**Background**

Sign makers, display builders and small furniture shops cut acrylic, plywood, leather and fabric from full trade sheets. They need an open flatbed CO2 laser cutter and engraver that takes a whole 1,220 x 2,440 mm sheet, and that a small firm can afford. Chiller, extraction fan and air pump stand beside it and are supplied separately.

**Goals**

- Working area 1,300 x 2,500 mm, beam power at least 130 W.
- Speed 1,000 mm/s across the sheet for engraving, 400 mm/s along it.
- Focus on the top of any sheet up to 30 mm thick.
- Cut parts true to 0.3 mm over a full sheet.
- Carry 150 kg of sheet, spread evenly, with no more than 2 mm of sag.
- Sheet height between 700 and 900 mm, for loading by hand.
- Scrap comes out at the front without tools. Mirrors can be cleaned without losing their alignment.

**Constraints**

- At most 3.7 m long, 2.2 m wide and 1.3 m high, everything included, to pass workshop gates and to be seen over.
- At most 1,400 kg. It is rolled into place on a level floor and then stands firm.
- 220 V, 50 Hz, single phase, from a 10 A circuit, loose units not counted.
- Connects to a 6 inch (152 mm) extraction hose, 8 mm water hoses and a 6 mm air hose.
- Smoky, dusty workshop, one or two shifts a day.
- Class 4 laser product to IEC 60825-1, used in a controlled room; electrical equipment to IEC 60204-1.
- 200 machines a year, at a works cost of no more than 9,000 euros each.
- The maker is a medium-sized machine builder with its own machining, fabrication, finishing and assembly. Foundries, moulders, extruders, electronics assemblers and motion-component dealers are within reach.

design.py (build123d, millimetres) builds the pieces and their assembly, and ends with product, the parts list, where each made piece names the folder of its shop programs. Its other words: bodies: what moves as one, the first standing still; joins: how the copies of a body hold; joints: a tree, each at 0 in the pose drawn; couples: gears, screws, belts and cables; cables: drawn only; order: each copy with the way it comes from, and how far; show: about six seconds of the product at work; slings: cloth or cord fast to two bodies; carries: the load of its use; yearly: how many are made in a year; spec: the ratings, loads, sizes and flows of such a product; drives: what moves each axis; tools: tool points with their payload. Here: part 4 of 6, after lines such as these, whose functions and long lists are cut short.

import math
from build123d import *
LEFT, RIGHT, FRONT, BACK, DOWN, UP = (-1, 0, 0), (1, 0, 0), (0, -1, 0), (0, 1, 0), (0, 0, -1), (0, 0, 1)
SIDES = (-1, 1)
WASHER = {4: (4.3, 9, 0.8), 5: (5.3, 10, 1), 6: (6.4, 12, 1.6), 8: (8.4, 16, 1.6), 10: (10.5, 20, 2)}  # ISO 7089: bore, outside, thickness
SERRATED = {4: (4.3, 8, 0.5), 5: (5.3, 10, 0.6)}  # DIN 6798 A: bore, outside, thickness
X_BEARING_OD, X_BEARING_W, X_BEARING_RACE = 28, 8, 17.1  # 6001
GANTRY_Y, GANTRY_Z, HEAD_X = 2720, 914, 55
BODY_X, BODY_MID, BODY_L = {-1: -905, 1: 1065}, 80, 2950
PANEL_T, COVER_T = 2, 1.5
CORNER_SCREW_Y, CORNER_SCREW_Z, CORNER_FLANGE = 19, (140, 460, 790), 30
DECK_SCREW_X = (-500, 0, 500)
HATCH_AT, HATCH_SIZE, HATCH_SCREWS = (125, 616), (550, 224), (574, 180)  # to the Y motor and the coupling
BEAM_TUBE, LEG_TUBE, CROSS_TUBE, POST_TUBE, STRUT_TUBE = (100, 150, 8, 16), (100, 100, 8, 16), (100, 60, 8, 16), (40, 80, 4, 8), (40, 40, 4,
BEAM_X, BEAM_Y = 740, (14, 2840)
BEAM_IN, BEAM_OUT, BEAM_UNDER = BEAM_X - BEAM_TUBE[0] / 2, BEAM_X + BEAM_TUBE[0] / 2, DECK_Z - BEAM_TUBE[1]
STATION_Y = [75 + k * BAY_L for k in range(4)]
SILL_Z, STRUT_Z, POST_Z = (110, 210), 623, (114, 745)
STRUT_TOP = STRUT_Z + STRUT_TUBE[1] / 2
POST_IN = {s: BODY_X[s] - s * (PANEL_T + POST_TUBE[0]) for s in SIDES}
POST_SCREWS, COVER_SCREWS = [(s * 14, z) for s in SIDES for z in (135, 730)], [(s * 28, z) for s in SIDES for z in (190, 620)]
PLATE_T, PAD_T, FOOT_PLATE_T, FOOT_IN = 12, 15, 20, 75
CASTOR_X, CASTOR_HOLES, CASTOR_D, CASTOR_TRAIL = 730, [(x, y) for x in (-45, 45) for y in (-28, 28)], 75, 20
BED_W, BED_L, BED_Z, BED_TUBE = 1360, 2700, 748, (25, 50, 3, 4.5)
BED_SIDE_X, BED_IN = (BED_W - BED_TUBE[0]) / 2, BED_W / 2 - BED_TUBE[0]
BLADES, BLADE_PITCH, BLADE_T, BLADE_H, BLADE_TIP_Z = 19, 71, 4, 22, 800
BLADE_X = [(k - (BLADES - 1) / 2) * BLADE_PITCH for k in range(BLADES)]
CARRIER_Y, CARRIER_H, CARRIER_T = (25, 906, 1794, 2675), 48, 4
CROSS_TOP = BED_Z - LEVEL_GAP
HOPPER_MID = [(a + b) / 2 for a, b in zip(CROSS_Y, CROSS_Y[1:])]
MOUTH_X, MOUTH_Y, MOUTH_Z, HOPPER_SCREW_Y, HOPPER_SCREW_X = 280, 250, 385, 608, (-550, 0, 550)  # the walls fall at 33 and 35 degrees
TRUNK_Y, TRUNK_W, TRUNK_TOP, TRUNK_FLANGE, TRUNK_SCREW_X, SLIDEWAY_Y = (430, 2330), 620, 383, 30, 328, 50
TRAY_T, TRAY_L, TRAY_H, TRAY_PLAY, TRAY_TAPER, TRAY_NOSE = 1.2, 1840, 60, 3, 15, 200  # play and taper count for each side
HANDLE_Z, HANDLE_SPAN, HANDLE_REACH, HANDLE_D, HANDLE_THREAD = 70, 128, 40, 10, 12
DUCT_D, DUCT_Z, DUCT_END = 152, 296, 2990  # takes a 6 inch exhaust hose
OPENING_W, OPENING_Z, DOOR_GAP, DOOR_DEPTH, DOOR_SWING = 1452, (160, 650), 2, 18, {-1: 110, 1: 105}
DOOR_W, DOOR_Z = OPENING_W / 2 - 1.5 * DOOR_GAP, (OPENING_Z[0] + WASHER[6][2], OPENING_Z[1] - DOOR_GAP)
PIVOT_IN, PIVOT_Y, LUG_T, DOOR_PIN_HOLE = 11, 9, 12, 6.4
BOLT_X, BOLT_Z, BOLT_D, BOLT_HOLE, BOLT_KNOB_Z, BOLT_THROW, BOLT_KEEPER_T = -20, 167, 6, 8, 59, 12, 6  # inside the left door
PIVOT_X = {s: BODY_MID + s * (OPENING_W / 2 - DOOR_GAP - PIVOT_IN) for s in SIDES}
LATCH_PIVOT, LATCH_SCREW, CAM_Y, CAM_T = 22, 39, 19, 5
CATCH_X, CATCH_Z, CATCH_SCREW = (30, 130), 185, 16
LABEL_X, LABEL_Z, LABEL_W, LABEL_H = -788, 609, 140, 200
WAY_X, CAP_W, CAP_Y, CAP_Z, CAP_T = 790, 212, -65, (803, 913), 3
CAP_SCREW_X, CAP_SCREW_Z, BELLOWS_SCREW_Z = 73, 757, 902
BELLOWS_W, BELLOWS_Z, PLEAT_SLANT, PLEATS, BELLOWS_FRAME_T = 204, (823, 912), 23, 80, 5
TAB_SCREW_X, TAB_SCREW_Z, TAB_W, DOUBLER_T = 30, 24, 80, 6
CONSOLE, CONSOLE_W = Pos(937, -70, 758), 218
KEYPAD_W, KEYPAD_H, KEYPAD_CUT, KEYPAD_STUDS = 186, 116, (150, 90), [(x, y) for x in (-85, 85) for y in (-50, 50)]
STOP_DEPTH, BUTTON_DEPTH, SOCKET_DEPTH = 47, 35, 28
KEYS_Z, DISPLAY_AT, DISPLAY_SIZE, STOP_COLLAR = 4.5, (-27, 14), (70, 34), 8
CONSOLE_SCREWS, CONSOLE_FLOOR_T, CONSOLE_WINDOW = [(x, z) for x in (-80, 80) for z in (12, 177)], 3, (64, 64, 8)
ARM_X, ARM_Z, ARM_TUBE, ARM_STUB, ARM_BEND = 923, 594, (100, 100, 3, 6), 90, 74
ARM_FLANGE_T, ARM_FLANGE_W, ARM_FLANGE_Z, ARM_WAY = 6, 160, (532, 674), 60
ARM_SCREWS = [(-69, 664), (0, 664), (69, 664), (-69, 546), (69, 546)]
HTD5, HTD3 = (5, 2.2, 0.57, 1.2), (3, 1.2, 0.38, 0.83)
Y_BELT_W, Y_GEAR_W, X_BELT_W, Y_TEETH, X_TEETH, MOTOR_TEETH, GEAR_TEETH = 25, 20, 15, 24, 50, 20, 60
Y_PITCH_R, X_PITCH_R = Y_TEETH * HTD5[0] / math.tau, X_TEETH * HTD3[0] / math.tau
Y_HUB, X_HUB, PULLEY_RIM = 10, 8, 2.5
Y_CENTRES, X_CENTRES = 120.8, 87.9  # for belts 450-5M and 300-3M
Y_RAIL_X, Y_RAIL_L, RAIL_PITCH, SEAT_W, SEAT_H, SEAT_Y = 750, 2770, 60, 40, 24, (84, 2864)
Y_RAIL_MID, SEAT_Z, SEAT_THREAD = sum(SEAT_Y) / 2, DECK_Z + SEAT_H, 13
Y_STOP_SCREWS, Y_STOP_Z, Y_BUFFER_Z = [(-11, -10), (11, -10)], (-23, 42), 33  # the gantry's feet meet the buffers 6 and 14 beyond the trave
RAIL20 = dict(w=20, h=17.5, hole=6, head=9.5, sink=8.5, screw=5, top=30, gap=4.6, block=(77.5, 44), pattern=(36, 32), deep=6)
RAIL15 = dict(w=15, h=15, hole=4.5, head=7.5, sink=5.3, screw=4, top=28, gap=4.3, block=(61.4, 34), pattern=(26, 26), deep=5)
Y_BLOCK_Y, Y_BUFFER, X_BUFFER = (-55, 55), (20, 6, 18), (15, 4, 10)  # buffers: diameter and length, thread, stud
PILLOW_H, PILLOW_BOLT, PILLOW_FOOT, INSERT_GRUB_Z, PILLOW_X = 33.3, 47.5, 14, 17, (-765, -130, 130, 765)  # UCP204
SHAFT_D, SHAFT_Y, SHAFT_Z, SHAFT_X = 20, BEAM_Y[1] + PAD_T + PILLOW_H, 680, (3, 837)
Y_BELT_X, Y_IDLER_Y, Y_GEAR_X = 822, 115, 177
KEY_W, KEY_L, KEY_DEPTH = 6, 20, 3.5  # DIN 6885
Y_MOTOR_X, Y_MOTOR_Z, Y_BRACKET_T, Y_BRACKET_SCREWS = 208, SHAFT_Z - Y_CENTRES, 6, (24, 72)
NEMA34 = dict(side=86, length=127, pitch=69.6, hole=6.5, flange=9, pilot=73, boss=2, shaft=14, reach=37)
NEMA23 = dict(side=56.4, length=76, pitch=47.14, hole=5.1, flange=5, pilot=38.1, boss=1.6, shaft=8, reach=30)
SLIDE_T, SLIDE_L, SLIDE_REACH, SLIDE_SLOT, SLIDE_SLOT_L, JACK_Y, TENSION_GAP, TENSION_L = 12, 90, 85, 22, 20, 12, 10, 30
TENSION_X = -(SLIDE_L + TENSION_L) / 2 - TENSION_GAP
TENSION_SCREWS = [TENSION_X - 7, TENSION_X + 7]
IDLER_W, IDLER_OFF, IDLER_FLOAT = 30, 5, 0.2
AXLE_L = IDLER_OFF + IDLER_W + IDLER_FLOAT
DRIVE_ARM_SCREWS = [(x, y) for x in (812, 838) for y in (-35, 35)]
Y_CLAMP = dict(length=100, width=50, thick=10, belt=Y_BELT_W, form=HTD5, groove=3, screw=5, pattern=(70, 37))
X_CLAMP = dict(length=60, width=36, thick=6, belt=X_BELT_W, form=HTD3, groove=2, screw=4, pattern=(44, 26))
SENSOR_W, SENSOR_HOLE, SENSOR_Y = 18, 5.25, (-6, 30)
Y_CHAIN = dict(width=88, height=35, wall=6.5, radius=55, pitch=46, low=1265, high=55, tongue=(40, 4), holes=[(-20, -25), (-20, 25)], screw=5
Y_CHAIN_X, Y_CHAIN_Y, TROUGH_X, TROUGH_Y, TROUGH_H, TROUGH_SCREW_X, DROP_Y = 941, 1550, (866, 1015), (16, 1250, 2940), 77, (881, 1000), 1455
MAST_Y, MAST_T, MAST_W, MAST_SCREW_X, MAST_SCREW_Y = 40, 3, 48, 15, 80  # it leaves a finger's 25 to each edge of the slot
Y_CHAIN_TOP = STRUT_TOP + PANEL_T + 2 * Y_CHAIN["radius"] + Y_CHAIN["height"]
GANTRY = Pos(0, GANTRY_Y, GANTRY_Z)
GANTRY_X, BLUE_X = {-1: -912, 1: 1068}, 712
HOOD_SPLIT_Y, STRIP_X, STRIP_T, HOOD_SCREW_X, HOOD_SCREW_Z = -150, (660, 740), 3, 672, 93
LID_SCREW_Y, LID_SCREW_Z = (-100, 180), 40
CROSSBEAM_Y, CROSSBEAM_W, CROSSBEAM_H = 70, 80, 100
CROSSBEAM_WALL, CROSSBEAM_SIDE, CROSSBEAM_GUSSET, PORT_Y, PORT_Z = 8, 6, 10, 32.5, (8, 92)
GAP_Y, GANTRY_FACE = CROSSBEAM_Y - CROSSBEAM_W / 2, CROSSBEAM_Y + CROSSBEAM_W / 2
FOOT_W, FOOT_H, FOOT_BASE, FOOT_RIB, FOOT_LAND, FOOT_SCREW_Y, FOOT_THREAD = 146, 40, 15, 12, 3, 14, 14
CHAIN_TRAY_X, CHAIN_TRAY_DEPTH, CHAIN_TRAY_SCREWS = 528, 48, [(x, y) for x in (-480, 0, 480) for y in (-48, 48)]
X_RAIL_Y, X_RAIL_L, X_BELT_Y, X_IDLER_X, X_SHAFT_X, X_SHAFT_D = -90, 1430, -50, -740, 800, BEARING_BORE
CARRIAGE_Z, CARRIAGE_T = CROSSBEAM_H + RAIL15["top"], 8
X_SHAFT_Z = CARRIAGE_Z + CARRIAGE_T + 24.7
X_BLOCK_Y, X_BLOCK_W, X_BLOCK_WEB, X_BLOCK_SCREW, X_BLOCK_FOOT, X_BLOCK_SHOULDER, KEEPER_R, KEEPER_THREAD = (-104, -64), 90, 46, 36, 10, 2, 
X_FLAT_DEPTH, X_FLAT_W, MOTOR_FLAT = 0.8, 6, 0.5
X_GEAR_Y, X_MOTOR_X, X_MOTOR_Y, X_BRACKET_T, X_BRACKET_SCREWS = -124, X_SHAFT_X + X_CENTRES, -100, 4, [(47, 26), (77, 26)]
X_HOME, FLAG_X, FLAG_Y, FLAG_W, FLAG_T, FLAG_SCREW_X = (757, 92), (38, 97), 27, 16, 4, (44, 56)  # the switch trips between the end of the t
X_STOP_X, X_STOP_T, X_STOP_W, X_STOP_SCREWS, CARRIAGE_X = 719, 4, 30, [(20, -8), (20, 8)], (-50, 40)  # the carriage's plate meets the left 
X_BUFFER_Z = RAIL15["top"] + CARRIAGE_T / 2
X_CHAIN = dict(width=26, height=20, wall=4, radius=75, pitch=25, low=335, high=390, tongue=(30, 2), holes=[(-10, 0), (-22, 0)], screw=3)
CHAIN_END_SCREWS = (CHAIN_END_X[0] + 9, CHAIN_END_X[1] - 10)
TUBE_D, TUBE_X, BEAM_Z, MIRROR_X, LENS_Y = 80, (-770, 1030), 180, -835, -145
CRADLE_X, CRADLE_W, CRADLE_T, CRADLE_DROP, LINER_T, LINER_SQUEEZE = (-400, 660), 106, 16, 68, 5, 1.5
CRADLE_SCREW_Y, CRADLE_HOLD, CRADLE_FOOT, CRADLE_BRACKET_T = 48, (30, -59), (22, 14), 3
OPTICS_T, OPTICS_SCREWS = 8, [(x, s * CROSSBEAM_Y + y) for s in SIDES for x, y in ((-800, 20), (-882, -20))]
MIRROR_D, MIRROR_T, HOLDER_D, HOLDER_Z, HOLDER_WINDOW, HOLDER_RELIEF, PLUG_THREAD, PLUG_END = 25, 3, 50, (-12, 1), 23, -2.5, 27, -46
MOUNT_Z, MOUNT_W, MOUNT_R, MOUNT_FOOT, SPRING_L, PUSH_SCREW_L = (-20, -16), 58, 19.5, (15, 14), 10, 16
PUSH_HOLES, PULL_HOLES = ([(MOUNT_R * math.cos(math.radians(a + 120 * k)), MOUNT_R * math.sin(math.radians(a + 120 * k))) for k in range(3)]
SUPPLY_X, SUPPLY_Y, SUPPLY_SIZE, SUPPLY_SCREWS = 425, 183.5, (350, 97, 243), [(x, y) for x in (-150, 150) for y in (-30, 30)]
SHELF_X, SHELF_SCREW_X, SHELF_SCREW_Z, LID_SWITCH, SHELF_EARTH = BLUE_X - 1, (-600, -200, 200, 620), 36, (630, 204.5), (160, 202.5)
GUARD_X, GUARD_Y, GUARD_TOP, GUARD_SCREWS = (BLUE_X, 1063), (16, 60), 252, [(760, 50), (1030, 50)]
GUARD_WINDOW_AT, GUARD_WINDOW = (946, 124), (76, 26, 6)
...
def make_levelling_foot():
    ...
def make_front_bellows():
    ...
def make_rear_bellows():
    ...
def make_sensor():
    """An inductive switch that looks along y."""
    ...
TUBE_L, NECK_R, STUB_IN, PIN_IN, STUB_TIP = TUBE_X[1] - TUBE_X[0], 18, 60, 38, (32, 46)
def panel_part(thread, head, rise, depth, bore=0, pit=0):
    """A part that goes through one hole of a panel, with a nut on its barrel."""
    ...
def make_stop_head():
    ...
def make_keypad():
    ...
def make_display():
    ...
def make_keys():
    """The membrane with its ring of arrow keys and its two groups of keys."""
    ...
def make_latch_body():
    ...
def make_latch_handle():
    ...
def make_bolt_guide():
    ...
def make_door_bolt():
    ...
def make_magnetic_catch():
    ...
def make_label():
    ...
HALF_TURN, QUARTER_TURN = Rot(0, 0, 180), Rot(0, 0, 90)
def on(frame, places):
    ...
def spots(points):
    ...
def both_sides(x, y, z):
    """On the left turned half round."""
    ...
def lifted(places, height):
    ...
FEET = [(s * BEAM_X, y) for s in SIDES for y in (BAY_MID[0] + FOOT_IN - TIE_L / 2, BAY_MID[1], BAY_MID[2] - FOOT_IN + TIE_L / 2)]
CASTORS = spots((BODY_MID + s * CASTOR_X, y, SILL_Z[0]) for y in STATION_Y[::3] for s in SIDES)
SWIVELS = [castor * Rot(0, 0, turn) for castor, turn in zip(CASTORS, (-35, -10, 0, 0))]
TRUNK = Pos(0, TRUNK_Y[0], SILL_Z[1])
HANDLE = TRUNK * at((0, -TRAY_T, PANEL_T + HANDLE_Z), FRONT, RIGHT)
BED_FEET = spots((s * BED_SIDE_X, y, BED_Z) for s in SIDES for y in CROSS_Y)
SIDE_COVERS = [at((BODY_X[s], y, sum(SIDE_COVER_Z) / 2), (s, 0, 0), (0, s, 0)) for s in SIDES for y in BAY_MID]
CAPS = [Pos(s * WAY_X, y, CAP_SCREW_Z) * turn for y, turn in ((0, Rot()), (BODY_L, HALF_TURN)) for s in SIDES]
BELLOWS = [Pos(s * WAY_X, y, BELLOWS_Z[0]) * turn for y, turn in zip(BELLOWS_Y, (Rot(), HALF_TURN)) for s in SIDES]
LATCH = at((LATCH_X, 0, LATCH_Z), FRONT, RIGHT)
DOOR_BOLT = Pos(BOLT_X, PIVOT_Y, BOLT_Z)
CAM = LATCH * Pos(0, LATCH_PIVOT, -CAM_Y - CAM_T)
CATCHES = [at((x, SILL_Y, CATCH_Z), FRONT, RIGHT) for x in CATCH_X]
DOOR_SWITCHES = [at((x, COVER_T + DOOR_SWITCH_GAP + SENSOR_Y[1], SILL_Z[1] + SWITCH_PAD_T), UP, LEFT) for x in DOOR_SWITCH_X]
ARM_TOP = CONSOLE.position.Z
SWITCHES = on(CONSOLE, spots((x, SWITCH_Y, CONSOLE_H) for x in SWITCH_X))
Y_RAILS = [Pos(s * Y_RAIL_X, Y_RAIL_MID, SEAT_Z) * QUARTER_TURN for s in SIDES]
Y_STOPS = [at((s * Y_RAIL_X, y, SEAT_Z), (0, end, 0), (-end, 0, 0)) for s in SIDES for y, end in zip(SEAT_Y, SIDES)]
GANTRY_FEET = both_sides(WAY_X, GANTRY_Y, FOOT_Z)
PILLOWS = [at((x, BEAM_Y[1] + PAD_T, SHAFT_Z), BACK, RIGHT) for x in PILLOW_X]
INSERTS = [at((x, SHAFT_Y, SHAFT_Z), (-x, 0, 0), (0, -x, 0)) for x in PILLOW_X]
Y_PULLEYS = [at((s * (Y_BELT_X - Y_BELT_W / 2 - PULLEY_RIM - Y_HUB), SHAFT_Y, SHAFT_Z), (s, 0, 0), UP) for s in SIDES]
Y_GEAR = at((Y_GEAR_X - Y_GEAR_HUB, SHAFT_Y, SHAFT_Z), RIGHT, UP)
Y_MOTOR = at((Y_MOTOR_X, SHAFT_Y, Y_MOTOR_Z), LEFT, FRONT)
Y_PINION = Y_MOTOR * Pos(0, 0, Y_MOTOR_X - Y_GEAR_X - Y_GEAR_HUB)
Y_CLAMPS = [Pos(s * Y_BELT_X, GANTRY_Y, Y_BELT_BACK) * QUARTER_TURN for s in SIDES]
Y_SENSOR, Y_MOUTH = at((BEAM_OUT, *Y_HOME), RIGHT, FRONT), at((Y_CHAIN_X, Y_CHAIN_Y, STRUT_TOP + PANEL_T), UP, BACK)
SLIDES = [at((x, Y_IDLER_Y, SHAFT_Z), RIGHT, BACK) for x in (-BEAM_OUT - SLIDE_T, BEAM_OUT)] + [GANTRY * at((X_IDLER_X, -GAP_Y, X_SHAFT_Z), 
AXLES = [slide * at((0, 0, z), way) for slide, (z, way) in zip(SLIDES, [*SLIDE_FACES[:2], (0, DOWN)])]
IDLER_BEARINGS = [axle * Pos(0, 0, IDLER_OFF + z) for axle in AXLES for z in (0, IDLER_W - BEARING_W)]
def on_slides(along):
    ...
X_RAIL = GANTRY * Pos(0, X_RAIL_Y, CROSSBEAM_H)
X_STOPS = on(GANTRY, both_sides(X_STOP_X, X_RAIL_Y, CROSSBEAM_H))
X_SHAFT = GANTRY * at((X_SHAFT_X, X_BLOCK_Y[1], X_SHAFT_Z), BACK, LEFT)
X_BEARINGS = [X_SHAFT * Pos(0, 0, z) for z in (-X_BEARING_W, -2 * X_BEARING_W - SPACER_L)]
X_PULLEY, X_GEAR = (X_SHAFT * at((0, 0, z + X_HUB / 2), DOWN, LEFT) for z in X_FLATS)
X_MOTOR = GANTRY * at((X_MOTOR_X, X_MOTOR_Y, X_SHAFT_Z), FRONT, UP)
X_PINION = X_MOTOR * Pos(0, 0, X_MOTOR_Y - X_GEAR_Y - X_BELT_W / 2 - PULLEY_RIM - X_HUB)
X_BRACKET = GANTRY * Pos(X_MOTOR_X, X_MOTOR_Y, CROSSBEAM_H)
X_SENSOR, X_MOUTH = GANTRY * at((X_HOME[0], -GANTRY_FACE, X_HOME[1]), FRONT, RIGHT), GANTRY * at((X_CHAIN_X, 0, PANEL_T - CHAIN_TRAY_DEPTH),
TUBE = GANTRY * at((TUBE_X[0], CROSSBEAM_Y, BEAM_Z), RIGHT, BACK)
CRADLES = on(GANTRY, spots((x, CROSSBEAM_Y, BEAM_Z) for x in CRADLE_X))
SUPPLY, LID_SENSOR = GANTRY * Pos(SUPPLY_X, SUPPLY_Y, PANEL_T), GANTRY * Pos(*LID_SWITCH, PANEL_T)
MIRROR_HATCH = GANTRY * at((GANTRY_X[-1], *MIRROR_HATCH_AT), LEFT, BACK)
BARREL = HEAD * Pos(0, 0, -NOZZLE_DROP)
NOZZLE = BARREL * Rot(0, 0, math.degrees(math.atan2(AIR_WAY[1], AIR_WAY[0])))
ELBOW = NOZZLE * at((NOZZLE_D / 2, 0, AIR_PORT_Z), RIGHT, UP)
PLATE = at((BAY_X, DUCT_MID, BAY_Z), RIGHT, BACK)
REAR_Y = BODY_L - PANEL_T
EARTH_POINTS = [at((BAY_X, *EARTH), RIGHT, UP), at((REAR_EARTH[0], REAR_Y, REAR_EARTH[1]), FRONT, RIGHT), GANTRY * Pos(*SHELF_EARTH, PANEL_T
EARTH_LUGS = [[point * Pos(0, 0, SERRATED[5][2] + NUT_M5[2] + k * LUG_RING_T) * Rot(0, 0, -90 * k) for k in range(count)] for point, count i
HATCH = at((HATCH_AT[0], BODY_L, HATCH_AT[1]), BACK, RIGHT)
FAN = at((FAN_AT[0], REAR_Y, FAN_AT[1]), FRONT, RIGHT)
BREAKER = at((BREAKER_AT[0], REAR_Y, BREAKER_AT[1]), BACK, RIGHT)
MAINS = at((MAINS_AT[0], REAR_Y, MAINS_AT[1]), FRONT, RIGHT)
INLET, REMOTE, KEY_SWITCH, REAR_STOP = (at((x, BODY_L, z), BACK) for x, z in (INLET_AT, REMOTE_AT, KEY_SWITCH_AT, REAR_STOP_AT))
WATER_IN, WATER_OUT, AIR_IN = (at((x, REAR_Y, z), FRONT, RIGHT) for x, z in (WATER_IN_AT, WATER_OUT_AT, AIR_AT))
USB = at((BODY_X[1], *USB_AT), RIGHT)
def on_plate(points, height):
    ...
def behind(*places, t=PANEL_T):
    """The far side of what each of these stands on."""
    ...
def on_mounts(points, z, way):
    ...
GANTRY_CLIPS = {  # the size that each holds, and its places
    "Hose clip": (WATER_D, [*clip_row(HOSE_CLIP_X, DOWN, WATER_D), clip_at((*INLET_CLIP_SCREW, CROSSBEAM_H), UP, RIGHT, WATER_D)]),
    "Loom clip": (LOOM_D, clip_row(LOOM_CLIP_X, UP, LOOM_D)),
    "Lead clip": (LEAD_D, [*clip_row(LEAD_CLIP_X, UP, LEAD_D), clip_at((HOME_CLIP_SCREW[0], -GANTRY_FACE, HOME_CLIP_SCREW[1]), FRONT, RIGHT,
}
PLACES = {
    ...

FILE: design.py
    "Post": [Pos(POST_IN[s] + s * POST_TUBE[0] / 2, y, POST_Z[0]) * turn for s, turn in zip(SIDES, (HALF_TURN, Rot())) for y in STATION_Y],
    "Left strut": spots((-BEAM_OUT, y, STRUT_Z) for y in STATION_Y),
    "Right strut": spots((BEAM_OUT, y, STRUT_Z) for y in STATION_Y),
    "Rail seat": [Pos(s * Y_RAIL_X, Y_RAIL_MID, SEAT_Z) * turn for s in SIDES for turn in (HALF_TURN, Rot())],
    "Left end plate": [Pos(0, BEAM_Y[0] - PLATE_T, 0) * HALF_TURN],
    "Right end plate": [Pos(0, BEAM_Y[0], 0)],
    "Bearing pad": lifted(PILLOWS, -PAD_T),
    "Switch pad": DOOR_SWITCHES,
    "Foot plate": spots((x, y, SILL_Z[0]) for x, y in FEET),
    "Levelling foot": spots((x, y, 0) for x, y in FEET),
    "Foot nut": seats([(x, y, SILL_Z[0] - FOOT_PLATE_T) for x, y in FEET], DOWN),
    "Castor fork": CASTORS,
    "Castor yoke": SWIVELS,
    "Castor wheel": [swivel * at((0, -CASTOR_TRAIL, CASTOR_D / 2 - SILL_Z[0]), RIGHT) for swivel in SWIVELS],
    "Bed end": spots((0, y, BED_Z + BED_TUBE[1] / 2) for y in (BED_TUBE[0] / 2, BED_L - BED_TUBE[0] / 2)),
    "Bed side": spots((s * BED_SIDE_X, BED_L / 2, BED_Z + BED_TUBE[1] / 2) for s in SIDES),
    "Blade carrier": [*spots((0, y, BED_Z) for y in CARRIER_Y[:3]), Pos(0, CARRIER_Y[3], BED_Z) * HALF_TURN],
    "Carrier tube": spots((0, y + CARRIER_T + BED_TUBE[1] / 2, BED_Z + CARRIER_T + BED_TUBE[0] / 2) for y in CARRIER_Y[1:3]),
    "Bed leveller": BED_FEET,
    "Blade": spots((x, BED_L / 2, BLADE_TIP_Z - BLADE_H) for x in BLADE_X),
    "Hopper end": [Pos(0, y, MOUTH_Z) * Rot(0, 0, turn) for y in HOPPER_MID for turn in (0, 180)],
    "Hopper side": [Pos(0, y, MOUTH_Z) * Rot(0, 0, turn) for y in HOPPER_MID for turn in (90, 270)],
    "Trunk floor": [TRUNK],
    "Trunk hood": [TRUNK],
    "Trunk end": [Pos(0, TRUNK_Y[1], SILL_Z[1])],
    "Exhaust duct": [at((0, TRUNK_Y[1] + PANEL_T, DUCT_Z), BACK)],
    "Debris tray": lifted([TRUNK], PANEL_T),
    "Tray handle": [HANDLE],
    "Front panel": [Pos()],
    "Rear panel": [Pos(0, BODY_L, 0)],
    "Left front side": [Pos(BODY_X[-1], 0, 0)],
    "Left rear side": [Pos(BODY_X[-1], 0, 0)],
    "Right front side": [Pos(BODY_X[1], 0, 0)],
    "Right rear side": [Pos(BODY_X[1], 0, 0)],
    "Side cover": SIDE_COVERS,
    "Rear cover": [HATCH],
    "Cap doubler": [at((s * WAY_X, REAR_Y, CAP_SCREW_Z), FRONT, RIGHT) for s in SIDES],
    "Front cap": CAPS[:2],
    "Rear cap": CAPS[2:],
    "Front bellows": BELLOWS[:2],
    "Rear bellows": BELLOWS[2:],
    "Left door": [Pos(PIVOT_X[-1], PIVOT_Y, DOOR_Z[0])],
    "Right door": [Pos(PIVOT_X[1], PIVOT_Y, DOOR_Z[0])],
    "Hinge lug": spots((PIVOT_X[s], PIVOT_Y, z) for z in (OPENING_Z[0] - LUG_T, OPENING_Z[1]) for s in SIDES),
    "Hinge screw": [at((PIVOT_X[s], PIVOT_Y, z), way) for z, way in zip(OPENING_Z, (UP, DOWN)) for s in SIDES],
    "Door washer": spots((PIVOT_X[s], PIVOT_Y, OPENING_Z[0]) for s in SIDES),
    "Bolt keeper": [Pos(BOLT_X, PIVOT_Y, OPENING_Z[0] - BOLT_KEEPER_T)],
    "Bolt guide": [DOOR_BOLT],
    "Door bolt": [DOOR_BOLT],
    "Latch body": [LATCH],
    "Latch handle": [LATCH * Pos(0, LATCH_PIVOT, 0)],
    "Latch cam": [CAM],
    "Magnetic catch": CATCHES,
    "Door switch": DOOR_SWITCHES,
    "Label": [at((LABEL_X, 0, LABEL_Z), FRONT, RIGHT)],
    "Console shell": [CONSOLE],
    "Console floor": [CONSOLE],
    "Console cheek": on(CONSOLE, spots((s * (CONSOLE_W - PANEL_T) / 2, 0, 0) for s in SIDES)),
    "Console back": [CONSOLE],
    "Console trim": [Pos(ARM_X, RISER_Y, ARM_TOP)],
    "Arm stub": [at((ARM_X, -ARM_FLANGE_T, ARM_Z), FRONT, UP), at((ARM_X, RISER_Y, ARM_TOP), DOWN, BACK)],
    "Arm knee": [at((ARM_X, -ARM_FLANGE_T - ARM_STUB, ARM_Z), (0, -1, 1), (0, 1, 1))],
    "Arm flange": [Pos(ARM_X, 0, ARM_Z)],
    "Keypad": [CONSOLE * KEYPAD],
    "Display": [CONSOLE * KEYPAD * Pos(*DISPLAY_AT, KEYS_Z)],
    "Keys": [CONSOLE * KEYPAD * Pos(0, 0, KEYS_Z)],
    "Keypad nut": behind(*on(CONSOLE * KEYPAD, spots(KEYPAD_STUDS))),
    "Stop button body": [SWITCHES[0], REAR_STOP],
    "Stop button head": [SWITCHES[0], REAR_STOP],
    "Push button": SWITCHES[1::2],
    "Laser button": SWITCHES[2:3],
    "Switch nut": behind(*SWITCHES, USB, KEY_SWITCH, REAR_STOP),

    "Y rail": Y_RAILS,
    "Y block": [Pos(s * Y_RAIL_X, GANTRY_Y + y, SEAT_Z) * QUARTER_TURN for s in SIDES for y in Y_BLOCK_Y],
    "Y stop": Y_STOPS,
    "Y buffer": [stop * at((0, Y_BUFFER_Z, 0), DOWN) for stop in Y_STOPS],
    "Y buffer nut": [stop * Pos(0, Y_BUFFER_Z, PLATE_T) for stop in Y_STOPS],
    "Left half shaft": both_sides(SHAFT_X[0], SHAFT_Y, SHAFT_Z)[:1],
    "Right half shaft": both_sides(SHAFT_X[0], SHAFT_Y, SHAFT_Z)[1:],
    "Key": spots((x, SHAFT_Y, SHAFT_Z + SHAFT_D / 2 - KEY_DEPTH) for x in (-Y_BELT_X, Y_BELT_X, Y_GEAR_X)),
    "Coupling": [at((0, SHAFT_Y, SHAFT_Z), RIGHT, UP)],
    "Pillow block": PILLOWS,
    "Pillow insert": INSERTS,
    "Y drive pulley": Y_PULLEYS,
    "Y large pulley": [Y_GEAR],
    "Y motor pulley": [Y_PINION],
    "Y motor": [Y_MOTOR],
    "Y motor shaft": [Y_MOTOR],
    "Y motor bracket": [Pos(Y_MOTOR_X, SHAFT_Y, Y_MOTOR_Z)],
    "Y motor belt": [at((Y_GEAR_X, SHAFT_Y, SHAFT_Z), RIGHT, DOWN)],
    "Y belt": [at((s * Y_BELT_X, Y_IDLER_Y, SHAFT_Z), RIGHT, BACK) for s in SIDES],
    "Idler slide": SLIDES,
    "Tension block": [slide * Pos(TENSION_X, SLIDE_REACH) for slide in SLIDES],
    "Idler bush": AXLES,
    "Idler inner ring": IDLER_BEARINGS,
    "Idler outer ring": IDLER_BEARINGS,
    "Y idler": lifted(AXLES[:2], IDLER_OFF),
    "X idler": lifted(AXLES[2:], IDLER_OFF),
    "Drive arm": both_sides(Y_BELT_X, GANTRY_Y, Y_BELT_BACK),
    "Y belt clamp": Y_CLAMPS,
    "Y home switch": [Y_SENSOR],
    "Front trough": [Pos(Y_CHAIN_X, 0, STRUT_TOP)],
    "Chain trough": [Pos(Y_CHAIN_X, 0, STRUT_TOP)],
    "Trough trim": [Pos(Y_CHAIN_X, DROP_Y + 10, STRUT_TOP)],
    "Y chain": [Y_MOUTH],
    "Y chain nut": behind(*on(Y_MOUTH, spots(Y_CHAIN["holes"]))),
    "Y chain end": [Pos(Y_CHAIN_X, GANTRY_Y + MAST_Y, Y_CHAIN_TOP)],
    "Chain mast": [GANTRY * Pos(Y_CHAIN_X, 0, 0)],

    "Gantry foot": GANTRY_FEET,
    "Front beam": [GANTRY * Pos(0, -CROSSBEAM_Y, 0)],
    "Rear beam": [GANTRY * Pos(0, CROSSBEAM_Y, 0)],
    "Chain tray": [GANTRY],
    "Supply shelf": [GANTRY],
    "Anode guard": [GANTRY],
    "Guard trim": [GANTRY * at((GUARD_WINDOW_AT[0], GUARD_Y[0], GUARD_WINDOW_AT[1]), BACK, RIGHT)],
    **{name: places for name, (_, places) in GANTRY_CLIPS.items()},
    "Laser supply": [SUPPLY],
    "Lid switch": [LID_SENSOR],
    "Front cover": [GANTRY],
    "Tube lid": [GANTRY],
    "Left housing": [GANTRY * Pos(-BLUE_X, 0, 0)],
    "Right housing": [GANTRY * Pos(BLUE_X, 0, 0)],
    "Hatch wall": [GANTRY * Pos(GANTRY_X[-1] + PANEL_T / 2, 0, 0)],
    "Mirror hatch": [MIRROR_HATCH],
    "Housing wall": [GANTRY * Pos(GANTRY_X[1] - PANEL_T / 2, 0, 0)],
    "Housing floor": [GANTRY],
    "Left joint strip": [GANTRY * Pos(-sum(STRIP_X) / 2, 0, 0)],
    "Right joint strip": [GANTRY * Pos(sum(STRIP_X) / 2, 0, 0)],
    "X rail": [X_RAIL],
    "X block": [X_RAIL * Pos(HEAD_X, 0, 0)],
    "X stop": X_STOPS,
    "X buffer": [stop * at((0, 0, X_BUFFER_Z), LEFT) for stop in X_STOPS],
    "X buffer nut": [stop * at((X_STOP_T, 0, X_BUFFER_Z), RIGHT) for stop in X_STOPS],
    "X bearing block": [X_SHAFT],
    "X shaft inner ring": X_BEARINGS,
    "X shaft outer ring": X_BEARINGS,
    "Bearing spacer": lifted(X_BEARINGS[1:], X_BEARING_W),
    "Shaft spacer": [X_GEAR * at((0, 0, 0), DOWN)],
    "X shaft": [X_SHAFT],
    "X drive pulley": [X_PULLEY],
    "X large pulley": [X_GEAR],
    "X motor pulley": [X_PINION],
    "X motor": [X_MOTOR],
    "X motor shaft": [X_MOTOR],
    "X motor bracket": [X_BRACKET],
    "X motor belt": [GANTRY * at((X_SHAFT_X, X_GEAR_Y, X_SHAFT_Z), FRONT, RIGHT)],
    "X belt": [GANTRY * at((X_IDLER_X, X_BELT_Y, X_SHAFT_Z), BACK, RIGHT)],
    "X home switch": [X_SENSOR],
    "X chain": [X_MOUTH],
    "X chain end": [HEAD * Pos(0, CHAIN_END_Y, 0)],
    "Carriage plate": [HEAD],
    "Home flag": [HEAD * Pos(0, FLAG_Y, 0)],
    "X belt clamp": [HEAD * at((0, X_BELT_Y - LENS_Y, CARRIAGE_T), DOWN, RIGHT)],
    "Focus sleeve": [HEAD],
    "Focus thumb screw": [HEAD * at((0, -FOCUS_SCREW_L - (BARREL_D - BARREL_PLAY) / 2, THUMB_Z), FRONT)],
    "Pointer clamp": [BARREL],
    "Pointer": [BARREL * POINTER_EYE],
    "Lens barrel": [BARREL],
    "Lens holder": [BARREL],

    "Lens": lifted([BARREL], LENS_Z),
    "O-ring": lifted([BARREL], (LENS_Z + LENS_T + BARREL_FOOT) / 2),
    "Nozzle": [NOZZLE],
    "Air elbow": [ELBOW],

    "Optics plate": [GANTRY * Pos(MIRROR_X, 0, CROSSBEAM_H)],
    "Mirror stand": MIRRORS[:2],
    "Head mirror bracket": MIRRORS[2:],
    "Mirror holder": MIRRORS,
    "Mirror": lifted(MIRRORS, -MIRROR_T),
    "Mirror plug": MIRRORS,
    "Adjusting screw": on_mounts(PUSH_HOLES, HOLDER_Z[0] - PUSH_SCREW_L, DOWN),
    "Lock nut": on_mounts(PUSH_HOLES, MOUNT_Z[0], DOWN),
    "Mount spring": on_mounts(PULL_HOLES, MOUNT_Z[0], DOWN),
    "Laser tube": [TUBE],
    "Tube optic": [TUBE, TUBE * at((0, 0, TUBE_L), DOWN)],
    "Anode cap": [TUBE * at((NECK_R, 0, TUBE_L - PIN_IN), RIGHT)],
    "Anode boot": [TUBE * at((0, 0, TUBE_L), DOWN)],
    "Tube cradle": CRADLES,
    "Cradle cap": CRADLES,
    "Cradle bracket": CRADLES,
    "Liner": [cradle * Rot(turn, 0, 0) for turn in (0, 180) for cradle in CRADLES],

    "Electrical plate": [PLATE],
    **{name: [PLATE * Pos(y - DUCT_MID, 0, 0)] for name, (y, _) in UNITS.items()},
    "Wire duct": on(PLATE, spots((0, z - BAY_Z, 0) for z in WIRE_DUCT_Z)),
    "Standoff": on_plate(STANDOFFS, 0),
    "Interlock board": [PLATE * Pos(BOARD_Y - DUCT_MID, 0, STANDOFF_H)],
    "Earth nut": [place for point, lugs in zip(EARTH_POINTS, EARTH_LUGS) for place in (point * Pos(0, 0, SERRATED[5][2]), lugs[-1] * Pos(0, 0, LUG_RING_T))],
    "Earth lug": [lug for lugs in EARTH_LUGS for lug in lugs],
    "Fan": [FAN],
    "Fan nut": on(FAN, spots((x, y, FAN_T) for x, y in FAN_HOLES)),
    "Breaker": [BREAKER],
    "Mains box": [MAINS],
    "Mains box trim": [MAINS * at((MAINS_WINDOW_AT[0], -MAINS_BOX[1] / 2, MAINS_WINDOW_AT[1]), BACK, RIGHT)],
    "Mains inlet": [INLET],
    "Inlet nut": behind(INLET),
    "Remote socket": [REMOTE],
    "Key switch": [KEY_SWITCH],
    "Water inlet": [WATER_IN],
    "Flow switch": [WATER_OUT],
    "Air inlet": [AIR_IN],
    "Panel nut": behind(REMOTE, WATER_IN, WATER_OUT, AIR_IN),
    "Water clip": spots((x, y, SILL_Z[1]) for x, _ in HOSES[:2] for y in STATION_Y[2:]),
    "Air clip": spots((AIR_AT[0], y, SILL_Z[1]) for y in STATION_Y[2:]),
    "USB socket": [USB],
}

CAP, BUTTON, GRUB = "ISO4762", "ISO7380", "ISO4026"
SENSOR_SCREWS = spots((s * SENSOR_HOLE, 0, SENSOR_W) for s in SIDES)


def rail_screws(rails, size, length):
    return [rail * Pos(x, 0, size["h"] - size["sink"]) for rail in rails for x in row(length)]


def hub_screws(pulleys, hub_l, reach):
    return [pulley * at((0, reach, hub_l / 2), BACK) for pulley in pulleys]


def motor_screws(motor, size):
    return on(motor, seats([(x, y, -size["flange"]) for x, y in grid(size["pitch"], size["pitch"])], DOWN))


def chain_screws(mouth, size):
    return on(mouth, spots((x, y, size["tongue"][1]) for x, y in size["holes"]))


WASHERS = {  # thread and places
    "Pillow washer": (10, [pillow * Pos(0, s * PILLOW_BOLT, PILLOW_FOOT) for pillow in PILLOWS for s in SIDES]),
    "Y bracket washer": (8, seats([(Y_MOTOR_X + x, BEAM_Y[1] + Y_BRACKET_T, CROSS_Z) for x in Y_BRACKET_SCREWS], BACK)),
    "Axle washer": (8, lifted(AXLES, AXLE_L)),
    "Slide washer": (6, on_slides(IDLER_SCREWS[:2])),
    "Drive arm washer": (6, [foot * Pos(x - WAY_X, y, FOOT_BASE) for foot in GANTRY_FEET for x, y in DRIVE_ARM_SCREWS]),
    "X bracket washer": (5, on(X_BRACKET, spots((x, y, X_BRACKET_T) for x, y in X_BRACKET_SCREWS))),
    "Stand washer": (5, [mirror * at((s * MOUNT_FOOT[0], MOUNT_T - STAND_H, MOUNT_FOOT[1]), BACK) for mirror in MIRRORS[:2] for s in SIDES]),
    "Cradle washer": (5, [cradle * at((CRADLE_T / 2 + CRADLE_BRACKET_T, s * CRADLE_HOLD[0], CRADLE_HOLD[1]), RIGHT) for cradle in CRADLES for s in SIDES]),
    "Cradle foot washer": (5, [cradle * Pos(CRADLE_T / 2 + CRADLE_FOOT[0], s * CRADLE_FOOT[1], CROSSBEAM_H + CRADLE_BRACKET_T - BEAM_Z) for cradle in CRADLES for s in SIDES]),
    "Cam washer": (4, [CAM * at((0, 0, 0), DOWN)]),
}
LOCK_WASHERS = {  # their teeth cut through the coat, and earth the sheet under them
    "Earth lock washer": (5, EARTH_POINTS),
    "Side panel washer": (4, [at((BODY_X[s], y + dy, z), (s, 0, 0)) for s in SIDES for y in STATION_Y for dy, z in POST_SCREWS]),
    "Side cover washer": (4, [cover * Pos(x, y, COVER_T) for cover in SIDE_COVERS for x, y in SIDE_COVER_HOLES]),
    "Mains box washer": (4, behind(*on(MAINS, spots(grid(*MAINS_SCREWS))))),
    "Housing washer": (5, [GANTRY * at((GANTRY_X[s], k * (CROSSBEAM_Y + PORT_Y), z), (s, 0, 0)) for s in SIDES for k in SIDES for z in PORT_Z]),
    "Mirror hatch washer": (4, on(MIRROR_HATCH, spots((x, y, COVER_T) for x, y in MIRROR_HATCH_SCREWS))),
    "Front cover washer": (5, on(GANTRY, seats([(s * HOOD_SCREW_X, HOOD_FRONT, HOOD_SCREW_Z) for s in SIDES], FRONT))),
    "Lid washer": (5, [GANTRY * at((s * HOOD_SCREW_X, y, z), way) for s in SIDES for y, z, way in [*[(y, HOOD_TOP, UP) for y in LID_SCREW_Y], (HOOD_REAR, LID_SCREW_Z, BACK)]]),
}


def over(washer):
    d, places = {**WASHERS, **LOCK_WASHERS}[washer]
    return lifted(places, (WASHER if washer in WASHERS else SERRATED)[d][2])


SCREWS = {  # standard, thread, length and places
    "Castor screw": (CAP, 8, 12, [castor * at((x, y, -4), DOWN) for castor in CASTORS for x, y in CASTOR_HOLES]),
    "Bed screw": (CAP, 6, 75, lifted(BED_FEET, BED_TUBE[2])),
    "Hopper screw": (BUTTON, 5, 10, spots((x, y + s * HOPPER_SCREW_Y, CROSS_TOP + PANEL_T) for y in HOPPER_MID for s in SIDES for x in HOPPER_SCREW_X)),
    "Trunk screw": (CAP, 5, 12, on(TRUNK, spots(trunk_screws(2 * PANEL_T)))),
    "Handle screw": (BUTTON, 5, 10, behind(*on(HANDLE, spots((s * HANDLE_SPAN / 2, 0, 0) for s in SIDES)), t=TRAY_T)),
    "Side panel screw": (BUTTON, 4, 8, over("Side panel washer")),
    "Corner screw": (BUTTON, 4, 8, [at((BODY_X[s], y, z), (s, 0, 0)) for s in SIDES for y in (CORNER_SCREW_Y, BODY_L - CORNER_SCREW_Y) for z in CORNER_SCREW_Z]),
    "Side cover screw": (BUTTON, 4, 10, over("Side cover washer")),
    "Rear cover screw": (BUTTON, 4, 8, on(HATCH, spots((x, y, COVER_T) for x, y in grid(*HATCH_SCREWS)))),
    "Deck screw": (BUTTON, 4, 10, spots((x, STATION_Y[3], BED_Z + PANEL_T) for x in DECK_SCREW_X)),
    "End cap screw": (BUTTON, 4, 12, [cap * at((s * CAP_SCREW_X, -CAP_T, 0), FRONT) for cap in CAPS for s in SIDES]),
    "Bellows screw": (BUTTON, 4, 8, [cap * at((s * CAP_SCREW_X, CAP_Y, BELLOWS_SCREW_Z - CAP_SCREW_Z), FRONT) for cap in CAPS for s in SIDES]),
    "Bellows tab screw": (BUTTON, 4, 10, [GANTRY * at((s * WAY_X + k * TAB_SCREW_X, end * (GANTRY_FACE + BELLOWS_FRAME_T), TAB_SCREW_Z), (0, end, 0)) for end in SIDES for s in SIDES for k in SIDES]),
    "Latch screw": (BUTTON, 3, 5, on(LATCH, seats([(0, s * LATCH_SCREW, -COVER_T) for s in SIDES], DOWN))),
    "Cam screw": (BUTTON, 4, 8, over("Cam washer")),
    "Catch screw": (CAP, 3, 12, [catch * Pos(s * CATCH_SCREW, 0, 5) for catch in CATCHES for s in SIDES]),
    "Door switch screw": (CAP, 3, 25, [switch * place for switch in DOOR_SWITCHES for place in SENSOR_SCREWS]),
    "Arm screw": (BUTTON, 5, 16, seats([(ARM_X + x, -ARM_FLANGE_T, z) for x, z in ARM_SCREWS], FRONT)),
    "Console screw": (BUTTON, 4, 8, on(CONSOLE, seats([(x, 0, z) for x, z in CONSOLE_SCREWS], BACK))),
    "Y rail screw": (CAP, 5, 20, rail_screws(Y_RAILS, RAIL20, Y_RAIL_L)),
    "Y stop screw": (CAP, 6, 20, [stop * Pos(x, y, PLATE_T) for stop in Y_STOPS for x, y in Y_STOP_SCREWS]),
    "Pillow screw": (CAP, 10, 30, over("Pillow washer")),
    "Insert grub screw": (GRUB, 6, 6, [insert * at((0, SHAFT_D / 2 + 6, INSERT_GRUB_Z), BACK) for insert in INSERTS]),
    "Y grub screw": (GRUB, 5, 6, hub_screws([*Y_PULLEYS, Y_GEAR], Y_HUB, SHAFT_D / 2 + 6)),
    "Y motor grub screw": (GRUB, 5, 6, hub_screws([Y_PINION], Y_HUB, NEMA34["shaft"] / 2 + 6)),
    "Y motor screw": (CAP, 6, 16, motor_screws(Y_MOTOR, NEMA34)),
    "Y bracket screw": (CAP, 8, 16, over("Y bracket washer")),
    "Axle screw": (CAP, 8, 45, over("Axle washer")),
    "Slide screw": (CAP, 6, 20, over("Slide washer")),
    "Tension block screw": (CAP, 6, 20, on_slides(TENSION_SCREWS)),
    "Jack screw": (CAP, 5, 50, [slide * at((TENSION_X - TENSION_L / 2, SLIDE_REACH + s * JACK_Y, SLIDE_T / 2), LEFT) for slide in SLIDES for s in SIDES]),
    "Y home screw": (CAP, 3, 25, on(Y_SENSOR, SENSOR_SCREWS)),
    "Trough screw": (BUTTON, 4, 8, spots((x, y, STRUT_TOP + PANEL_T) for x in TROUGH_SCREW_X for y in STATION_Y)),
    "Y chain screw": (BUTTON, 5, 12, chain_screws(Y_MOUTH, Y_CHAIN)),
    "Foot screw": (CAP, 5, 20, [foot * Pos(x, y, FOOT_BASE) for foot in GANTRY_FEET for x, y in Y_BLOCK_SCREWS]),
    "Drive arm screw": (CAP, 6, 25, over("Drive arm washer")),
    "Y clamp screw": (CAP, 5, 16, [clamp * at((x, y, -Y_CLAMP["thick"]), DOWN) for clamp in Y_CLAMPS for x, y in grid(*Y_CLAMP["pattern"])]),
    "Beam screw": (CAP, 6, 20, [foot * Pos(x, y, FOOT_H + CROSSBEAM_WALL) for foot in GANTRY_FEET for x, y in FOOT_SCREWS]),
    "Mast screw": (CAP, 5, 12, on(GANTRY, seats([(Y_CHAIN_X + s * MAST_SCREW_X, MAST_SCREW_Y, -MAST_T) for s in SIDES], DOWN))),
    "Y chain end screw": (CAP, 5, 16, on(GANTRY, seats([(Y_CHAIN_X + s * MAST_SCREW_X, MAST_Y - MAST_T, 10 - MAST_DROP) for s in SIDES], FRONT))),
    "Chain tray screw": (BUTTON, 4, 10, on(GANTRY, seats([(x, y, -PANEL_T) for x, y in CHAIN_TRAY_SCREWS], DOWN))),
    "Shelf screw": (BUTTON, 4, 8, on(GANTRY, seats([(x, GANTRY_FACE + PANEL_T, SHELF_SCREW_Z) for x in SHELF_SCREW_X], BACK))),
    "Guard screw": (BUTTON, 4, 8, on(GANTRY, spots((x, y, CROSSBEAM_H + COVER_T) for x, y in GUARD_SCREWS))),
    "Gantry clip screw": (BUTTON, 4, 8, [clip * Pos(d / 2 + CLIP_SCREW, 0, 2 * CLIP_T) for d, clips in GANTRY_CLIPS.values() for clip in clips]),
    "Supply screw": (BUTTON, 4, 10, behind(*on(SUPPLY, spots(SUPPLY_SCREWS)))),
    "Lid switch screw": (CAP, 3, 25, on(LID_SENSOR, SENSOR_SCREWS)),
    "Housing screw": (BUTTON, 5, 12, over("Housing washer")),
    "Mirror hatch screw": (BUTTON, 4, 8, over("Mirror hatch washer")),
    "Front cover screw": (BUTTON, 5, 8, over("Front cover washer")),
    "Lid screw": (BUTTON, 5, 8, over("Lid washer")),
    "X rail screw": (CAP, 4, 16, rail_screws([X_RAIL], RAIL15, X_RAIL_L)),
    "X stop screw": (CAP, 4, 10, [stop * Pos(x, y, X_STOP_T) for stop in X_STOPS for x, y in X_STOP_SCREWS]),
    "Bearing block screw": (CAP, 5, 16, on(X_SHAFT, seats([(s * X_BLOCK_SCREW, X_BLOCK_FOOT - X_SHAFT_H, -X_BLOCK_T / 2) for s in SIDES], BACK))),
    "Keeper screw": (BUTTON, 4, 8, on(X_SHAFT, spots((s * KEEPER_R, 0, 0) for s in SIDES))),
    "X grub screw": (GRUB, 4, 6, hub_screws([X_PULLEY, X_GEAR], X_HUB, X_SHAFT_D / 2 - X_FLAT_DEPTH + 6)),
    "X motor grub screw": (GRUB, 4, 5, hub_screws([X_PINION], X_HUB, NEMA23["shaft"] / 2 - MOTOR_FLAT + 5)),
    "X motor screw": (CAP, 4, 10, motor_screws(X_MOTOR, NEMA23)),
    "X bracket screw": (CAP, 5, 12, over("X bracket washer")),
    "X home screw": (CAP, 3, 25, on(X_SENSOR, SENSOR_SCREWS)),
    "X chain screw": (BUTTON, 3, 6, chain_screws(X_MOUTH, X_CHAIN)),
    "X chain end screw": (CAP, 3, 12, on(HEAD, spots((x, CHAIN_END_Y, CARRIAGE_T) for x in CHAIN_END_SCREWS))),
    "Flag screw": (CAP, 3, 12, on(HEAD, spots((x, FLAG_Y, CARRIAGE_T) for x in FLAG_SCREW_X))),
    "Carriage screw": (CAP, 4, 12, on(HEAD, spots((x, y, CARRIAGE_T) for x, y in X_BLOCK_SCREWS))),
    "X clamp screw": (CAP, 4, 12, on(HEAD, spots((x, y, CARRIAGE_T + X_CLAMP["thick"]) for x, y in X_CLAMP_SCREWS))),
    "Sleeve screw": (CAP, 4, 16, on(HEAD, spots((x, y, CARRIAGE_T) for x, y in SLEEVE_HOLES))),
    "Stop screw": (CAP, 3, 5, [HEAD * at((-SLEEVE_R, 0, STOP_Z), LEFT)]),
    "Pinch screw": (CAP, 3, 10, [BARREL * at((PINCH_EAR, PINCH_Y, POINTER_Z), RIGHT)]),
    "Pointer grub screw": (GRUB, 3, 3, [BARREL * at(POINTER_GRUB, RIGHT)]),
    "Head bracket screw": (CAP, 5, 12, on(HEAD, spots((x, y, CARRIAGE_T + MOUNT_T) for x, y in HEAD_BRACKET_SCREWS))),
    "Optics plate screw": (CAP, 6, 16, on(GANTRY, spots((x, y, CROSSBEAM_H + OPTICS_T) for x, y in OPTICS_SCREWS))),
    "Stand screw": (CAP, 5, 12, over("Stand washer")),
    "Spring screw": (CAP, 3, 25, on_mounts(PULL_HOLES, MOUNT_Z[0] - SPRING_L, DOWN)),
    "Cradle screw": (CAP, 5, 16, over("Cradle washer")),
    "Cradle foot screw": (CAP, 5, 12, over("Cradle foot washer")),
    "Cradle cap screw": (CAP, 4, 60, [cradle * Pos(0, s * CRADLE_SCREW_Y, CRADLE_CAP) for cradle in CRADLES for s in SIDES]),
    "Plate screw": (BUTTON, 5, 12, on_plate(BAY_SCREWS, 0)),
    "Unit screw": (BUTTON, 4, 6, on_plate(UNIT_SCREWS + DUCT_SCREWS, PANEL_T)),
    "Board screw": (BUTTON, 3, 6, on_plate(STANDOFFS, STANDOFF_H + BOARD_T)),
    "Earth stud": (BUTTON, 5, 16, behind(EARTH_POINTS[0], t=BAY_T) + behind(*EARTH_POINTS[1:])),
    "Fan screw": (BUTTON, 4, 35, behind(*on(FAN, spots(FAN_HOLES)))),
    "Clip screw": (BUTTON, 4, 8, spots((x, y, SILL_Z[1] + 2 * CLIP_T) for x in CLIP_SCREW_X for y in STATION_Y[2:])),
    "Mains box screw": (BUTTON, 4, 8, over("Mains box washer")),
    "Breaker screw": (BUTTON, 3, 8, on(BREAKER, spots((0, s * BREAKER_SCREW, PANEL_T) for s in SIDES))),
}
CLINCH_NUTS = {  # thread and places
    "Corner nut": (4, behind(*SCREWS["Corner screw"][-1], t=2 * PANEL_T)),
    "Rear cover nut": (4, behind(*on(HATCH, spots(grid(*HATCH_SCREWS))))),
    "Console nut": (4, on(CONSOLE, seats([(x, -COVER_T - t, z) for (x, z), t in zip(CONSOLE_SCREWS, 2 * [CONSOLE_FLOOR_T, PANEL_T])], FRONT))),
    "Mains box nut": (4, on(MAINS, spots((x, y, COVER_T) for x, y in grid(*MAINS_SCREWS)))),
    "Mirror hatch nut": (4, behind(*on(MIRROR_HATCH, spots(MIRROR_HATCH_SCREWS)))),
    "Front cover nut": (5, behind(*LOCK_WASHERS["Front cover washer"][-1], t=COVER_T + STRIP_T)),
    "Lid nut": (5, behind(*LOCK_WASHERS["Lid washer"][-1], t=COVER_T + STRIP_T)),
    "X chain nut": (3, behind(*on(X_MOUTH, spots(X_CHAIN["holes"])))),
    "Lid switch nut": (3, behind(*on(LID_SENSOR, SENSOR_SCREWS), t=SENSOR_W + PANEL_T)),
}
PLACES.update({name: entry[-1] for name, entry in {**WASHERS, **LOCK_WASHERS, **SCREWS, **CLINCH_NUTS}.items()})


def placed(name, piece):
    return [place * piece for place in PLACES[name]]


def washers(name):
    return placed(name, ring(*WASHER[WASHERS[name][0]]))


def lock_washers(name):
    return placed(name, ring(*SERRATED[LOCK_WASHERS[name][0]]))


def clinch_nuts(name):
    return placed(name, clinch_nut(CLINCH_NUTS[name][0]))


def screws(name):
    standard, d, length, _ = SCREWS[name]
    return placed(name, {CAP: cap_screw, BUTTON: button_screw, GRUB: set_screw}[standard](d, length))


if __name__ == "__main__":
    assembly = Compound(children=[
        *placed("Left side beam", make_left_side_beam()),  # Left side beam
        *placed("Right side beam", make_right_side_beam()),  # Right side beam
        *placed("Leg", make_leg()),  # Leg
        *placed("Bay leg", make_bay_leg()),  # Bay leg
        *placed("Front sill", make_front_sill()),  # Front sill
        *placed("Middle sill", make_middle_sill()),  # Middle sill
        *placed("Rear sill", make_rear_sill()),  # Rear sill
        *placed("End tie", make_end_tie()),  # End tie
        *placed("Middle tie", make_middle_tie()),  # Middle tie
        *placed("End cross member", make_end_cross_member()),  # End cross member
        *placed("Middle cross member", make_middle_cross_member()),  # Middle cross member
        *placed("Drive cross member", make_drive_cross_member()),  # Drive cross member
        *placed("Post", make_post()),  # Post
        *placed("Left strut", make_left_strut()),  # Left strut
        *placed("Right strut", make_right_strut()),  # Right strut
        *placed("Rail seat", make_rail_seat()),  # Rail seat
        *placed("Left end plate", make_left_end_plate()),  # Left end plate
        *placed("Right end plate", make_right_end_plate()),  # Right end plate
        *placed("Switch pad", make_switch_pad()),  # Switch pad
        *placed("Bearing pad", make_bearing_pad()),  # Bearing pad
        *placed("Foot plate", make_foot_plate()),  # Foot plate
        *placed("Levelling foot", make_levelling_foot()),  # Levelling foot
        *placed("Foot nut", nut(16, 24, 14.8)),  # Foot nut
        *placed("Castor fork", make_castor_fork()),  # Castor fork
        *placed("Castor yoke", make_castor_yoke()),  # Castor yoke
        *placed("Castor wheel", make_castor_wheel()),  # Castor wheel
        *placed("Bed end", make_bed_end()),  # Bed end
        *placed("Bed side", make_bed_side()),  # Bed side
        *placed("Blade carrier", make_blade_carrier()),  # Blade carrier
        *placed("Carrier tube", make_carrier_tube()),  # Carrier tube
        *placed("Bed leveller", make_bed_leveller()),  # Bed leveller
        *placed("Blade", make_blade()),  # Blade
        *placed("Hopper end", make_hopper_end()),  # Hopper end
        *placed("Hopper side", make_hopper_side()),  # Hopper side
        *placed("Trunk floor", make_trunk_floor()),  # Trunk floor
        *placed("Trunk hood", make_trunk_hood()),  # Trunk hood
        *placed("Trunk end", make_trunk_end()),  # Trunk end
        *placed("Exhaust duct", make_exhaust_duct()),  # Exhaust duct
        *placed("Debris tray", make_debris_tray()),  # Debris tray
        *placed("Tray handle", make_tray_handle()),  # Tray handle
        *placed("Front panel", make_front_panel()),  # Front panel
        *placed("Rear panel", make_rear_panel()),  # Rear panel
        *placed("Left front side", make_left_front_side()),  # Left front side
        *placed("Left rear side", make_left_rear_side()),  # Left rear side
        *placed("Right front side", make_right_front_side()),  # Right front side
        *placed("Right rear side", make_right_rear_side()),  # Right rear side
        *placed("Side cover", make_side_cover()),  # Side cover
        *placed("Rear cover", make_rear_cover()),  # Rear cover
        *placed("Cap doubler", make_cap_doubler()),  # Cap doubler
        *placed("Front cap", make_front_cap()),  # Front cap
        *placed("Rear cap", make_rear_cap()),  # Rear cap

        *placed("Front bellows", make_front_bellows()),  # Front bellows
        *placed("Rear bellows", make_rear_bellows()),  # Rear bellows
        *placed("Left door", make_left_door()),  # Left door
        *placed("Right door", make_right_door()),  # Right door
        *placed("Hinge lug", make_hinge_lug()),  # Hinge lug
        *placed("Hinge screw", make_hinge_screw()),  # Hinge screw
        *placed("Door washer", ring(*WASHER[6])),  # Door washer
        *placed("Bolt keeper", make_bolt_keeper()),  # Bolt keeper
        *placed("Bolt guide", make_bolt_guide()),  # Bolt guide
        *placed("Door bolt", make_door_bolt()),  # Door bolt
        *placed("Latch body", make_latch_body()),  # Latch body
        *placed("Latch handle", make_latch_handle()),  # Latch handle
        *placed("Latch cam", make_latch_cam()),  # Latch cam
        *placed("Magnetic catch", make_magnetic_catch()),  # Magnetic catch
        *placed("Door switch", make_sensor()),  # Door switch
        *placed("Label", make_label()),  # Label
        *placed("Console shell", make_console_shell()),  # Console shell
        *placed("Console floor", make_console_floor()),  # Console floor
        *placed("Console cheek", make_console_cheek()),  # Console cheek
        *placed("Console back", make_console_back()),  # Console back
        *placed("Console trim", edge_trim(CONSOLE_WINDOW, CONSOLE_FLOOR_T)),  # Console trim
        *placed("Arm stub", make_arm_stub()),  # Arm stub
        *placed("Arm knee", make_arm_knee()),  # Arm knee
        *placed("Arm flange", make_arm_flange()),  # Arm flange
        *placed("Keypad", make_keypad()),  # Keypad
        *placed("Display", make_display()),  # Display
        *placed("Keys", make_keys()),  # Keys
        *placed("Keypad nut", nut(3, 5.5, 2.4)),  # Keypad nut
        *placed("Stop button body", panel_part(22, 29.5, STOP_COLLAR, STOP_DEPTH)),  # Stop button body
        *placed("Stop button head", make_stop_head()),  # Stop button head
        *placed("Push button", panel_part(22, 25, 2.5, BUTTON_DEPTH)),  # Push button
        *placed("Laser button", panel_part(22, 25, 2.5, BUTTON_DEPTH)),  # Laser button
        *placed("Switch nut", nut(22, 27, 3)),  # Switch nut
        *placed("Y rail", rail(RAIL20, Y_RAIL_L)),  # Y rail
        *placed("Y block", rail_block(RAIL20)),  # Y block
        *placed("Y stop", make_y_stop()),  # Y stop
        *placed("Y buffer", buffer(*Y_BUFFER)),  # Y buffer
        *placed("Y buffer nut", nut(6, 10, 5.2)),  # Y buffer nut
        *placed("Left half shaft", make_left_half_shaft()),  # Left half shaft
        *placed("Right half shaft", make_right_half_shaft()),  # Right half shaft
        *placed("Key", make_key()),  # Key
        *placed("Coupling", make_coupling()),  # Coupling
        *placed("Pillow block", make_pillow_block()),  # Pillow block
        *placed("Pillow insert", make_pillow_insert()),  # Pillow insert
        *placed("Y drive pulley", pulley(HTD5, Y_TEETH, Y_BELT_W, 32, Y_HUB, SHAFT_D, 5, (KEY_W, 2.8))),  # Y drive pulley
        *placed("Y large pulley", pulley(HTD5, GEAR_TEETH, Y_GEAR_W, 40, Y_HUB, SHAFT_D, 5, (KEY_W, 2.8))),  # Y large pulley
        *placed("Y motor pulley", pulley(HTD5, MOTOR_TEETH, Y_GEAR_W, 26, Y_HUB, NEMA34["shaft"], 5, (5, 2.3))),  # Y motor pulley
        *placed("Y motor", motor_case(**NEMA34)),  # Y motor
        *placed("Y motor shaft", motor_shaft(NEMA34, keyed=True)),  # Y motor shaft
        *placed("Y motor bracket", make_y_motor_bracket()),  # Y motor bracket
        *placed("Y motor belt", motor_belt(HTD5, Y_GEAR_W, Y_CENTRES)),  # Y motor belt
        *placed("Y belt", long_belt(HTD5, Y_PITCH_R, Y_BELT_W, SHAFT_Y - Y_IDLER_Y)),  # Y belt
        *placed("Idler slide", make_idler_slide()),  # Idler slide
        *placed("Tension block", make_tension_block()),  # Tension block
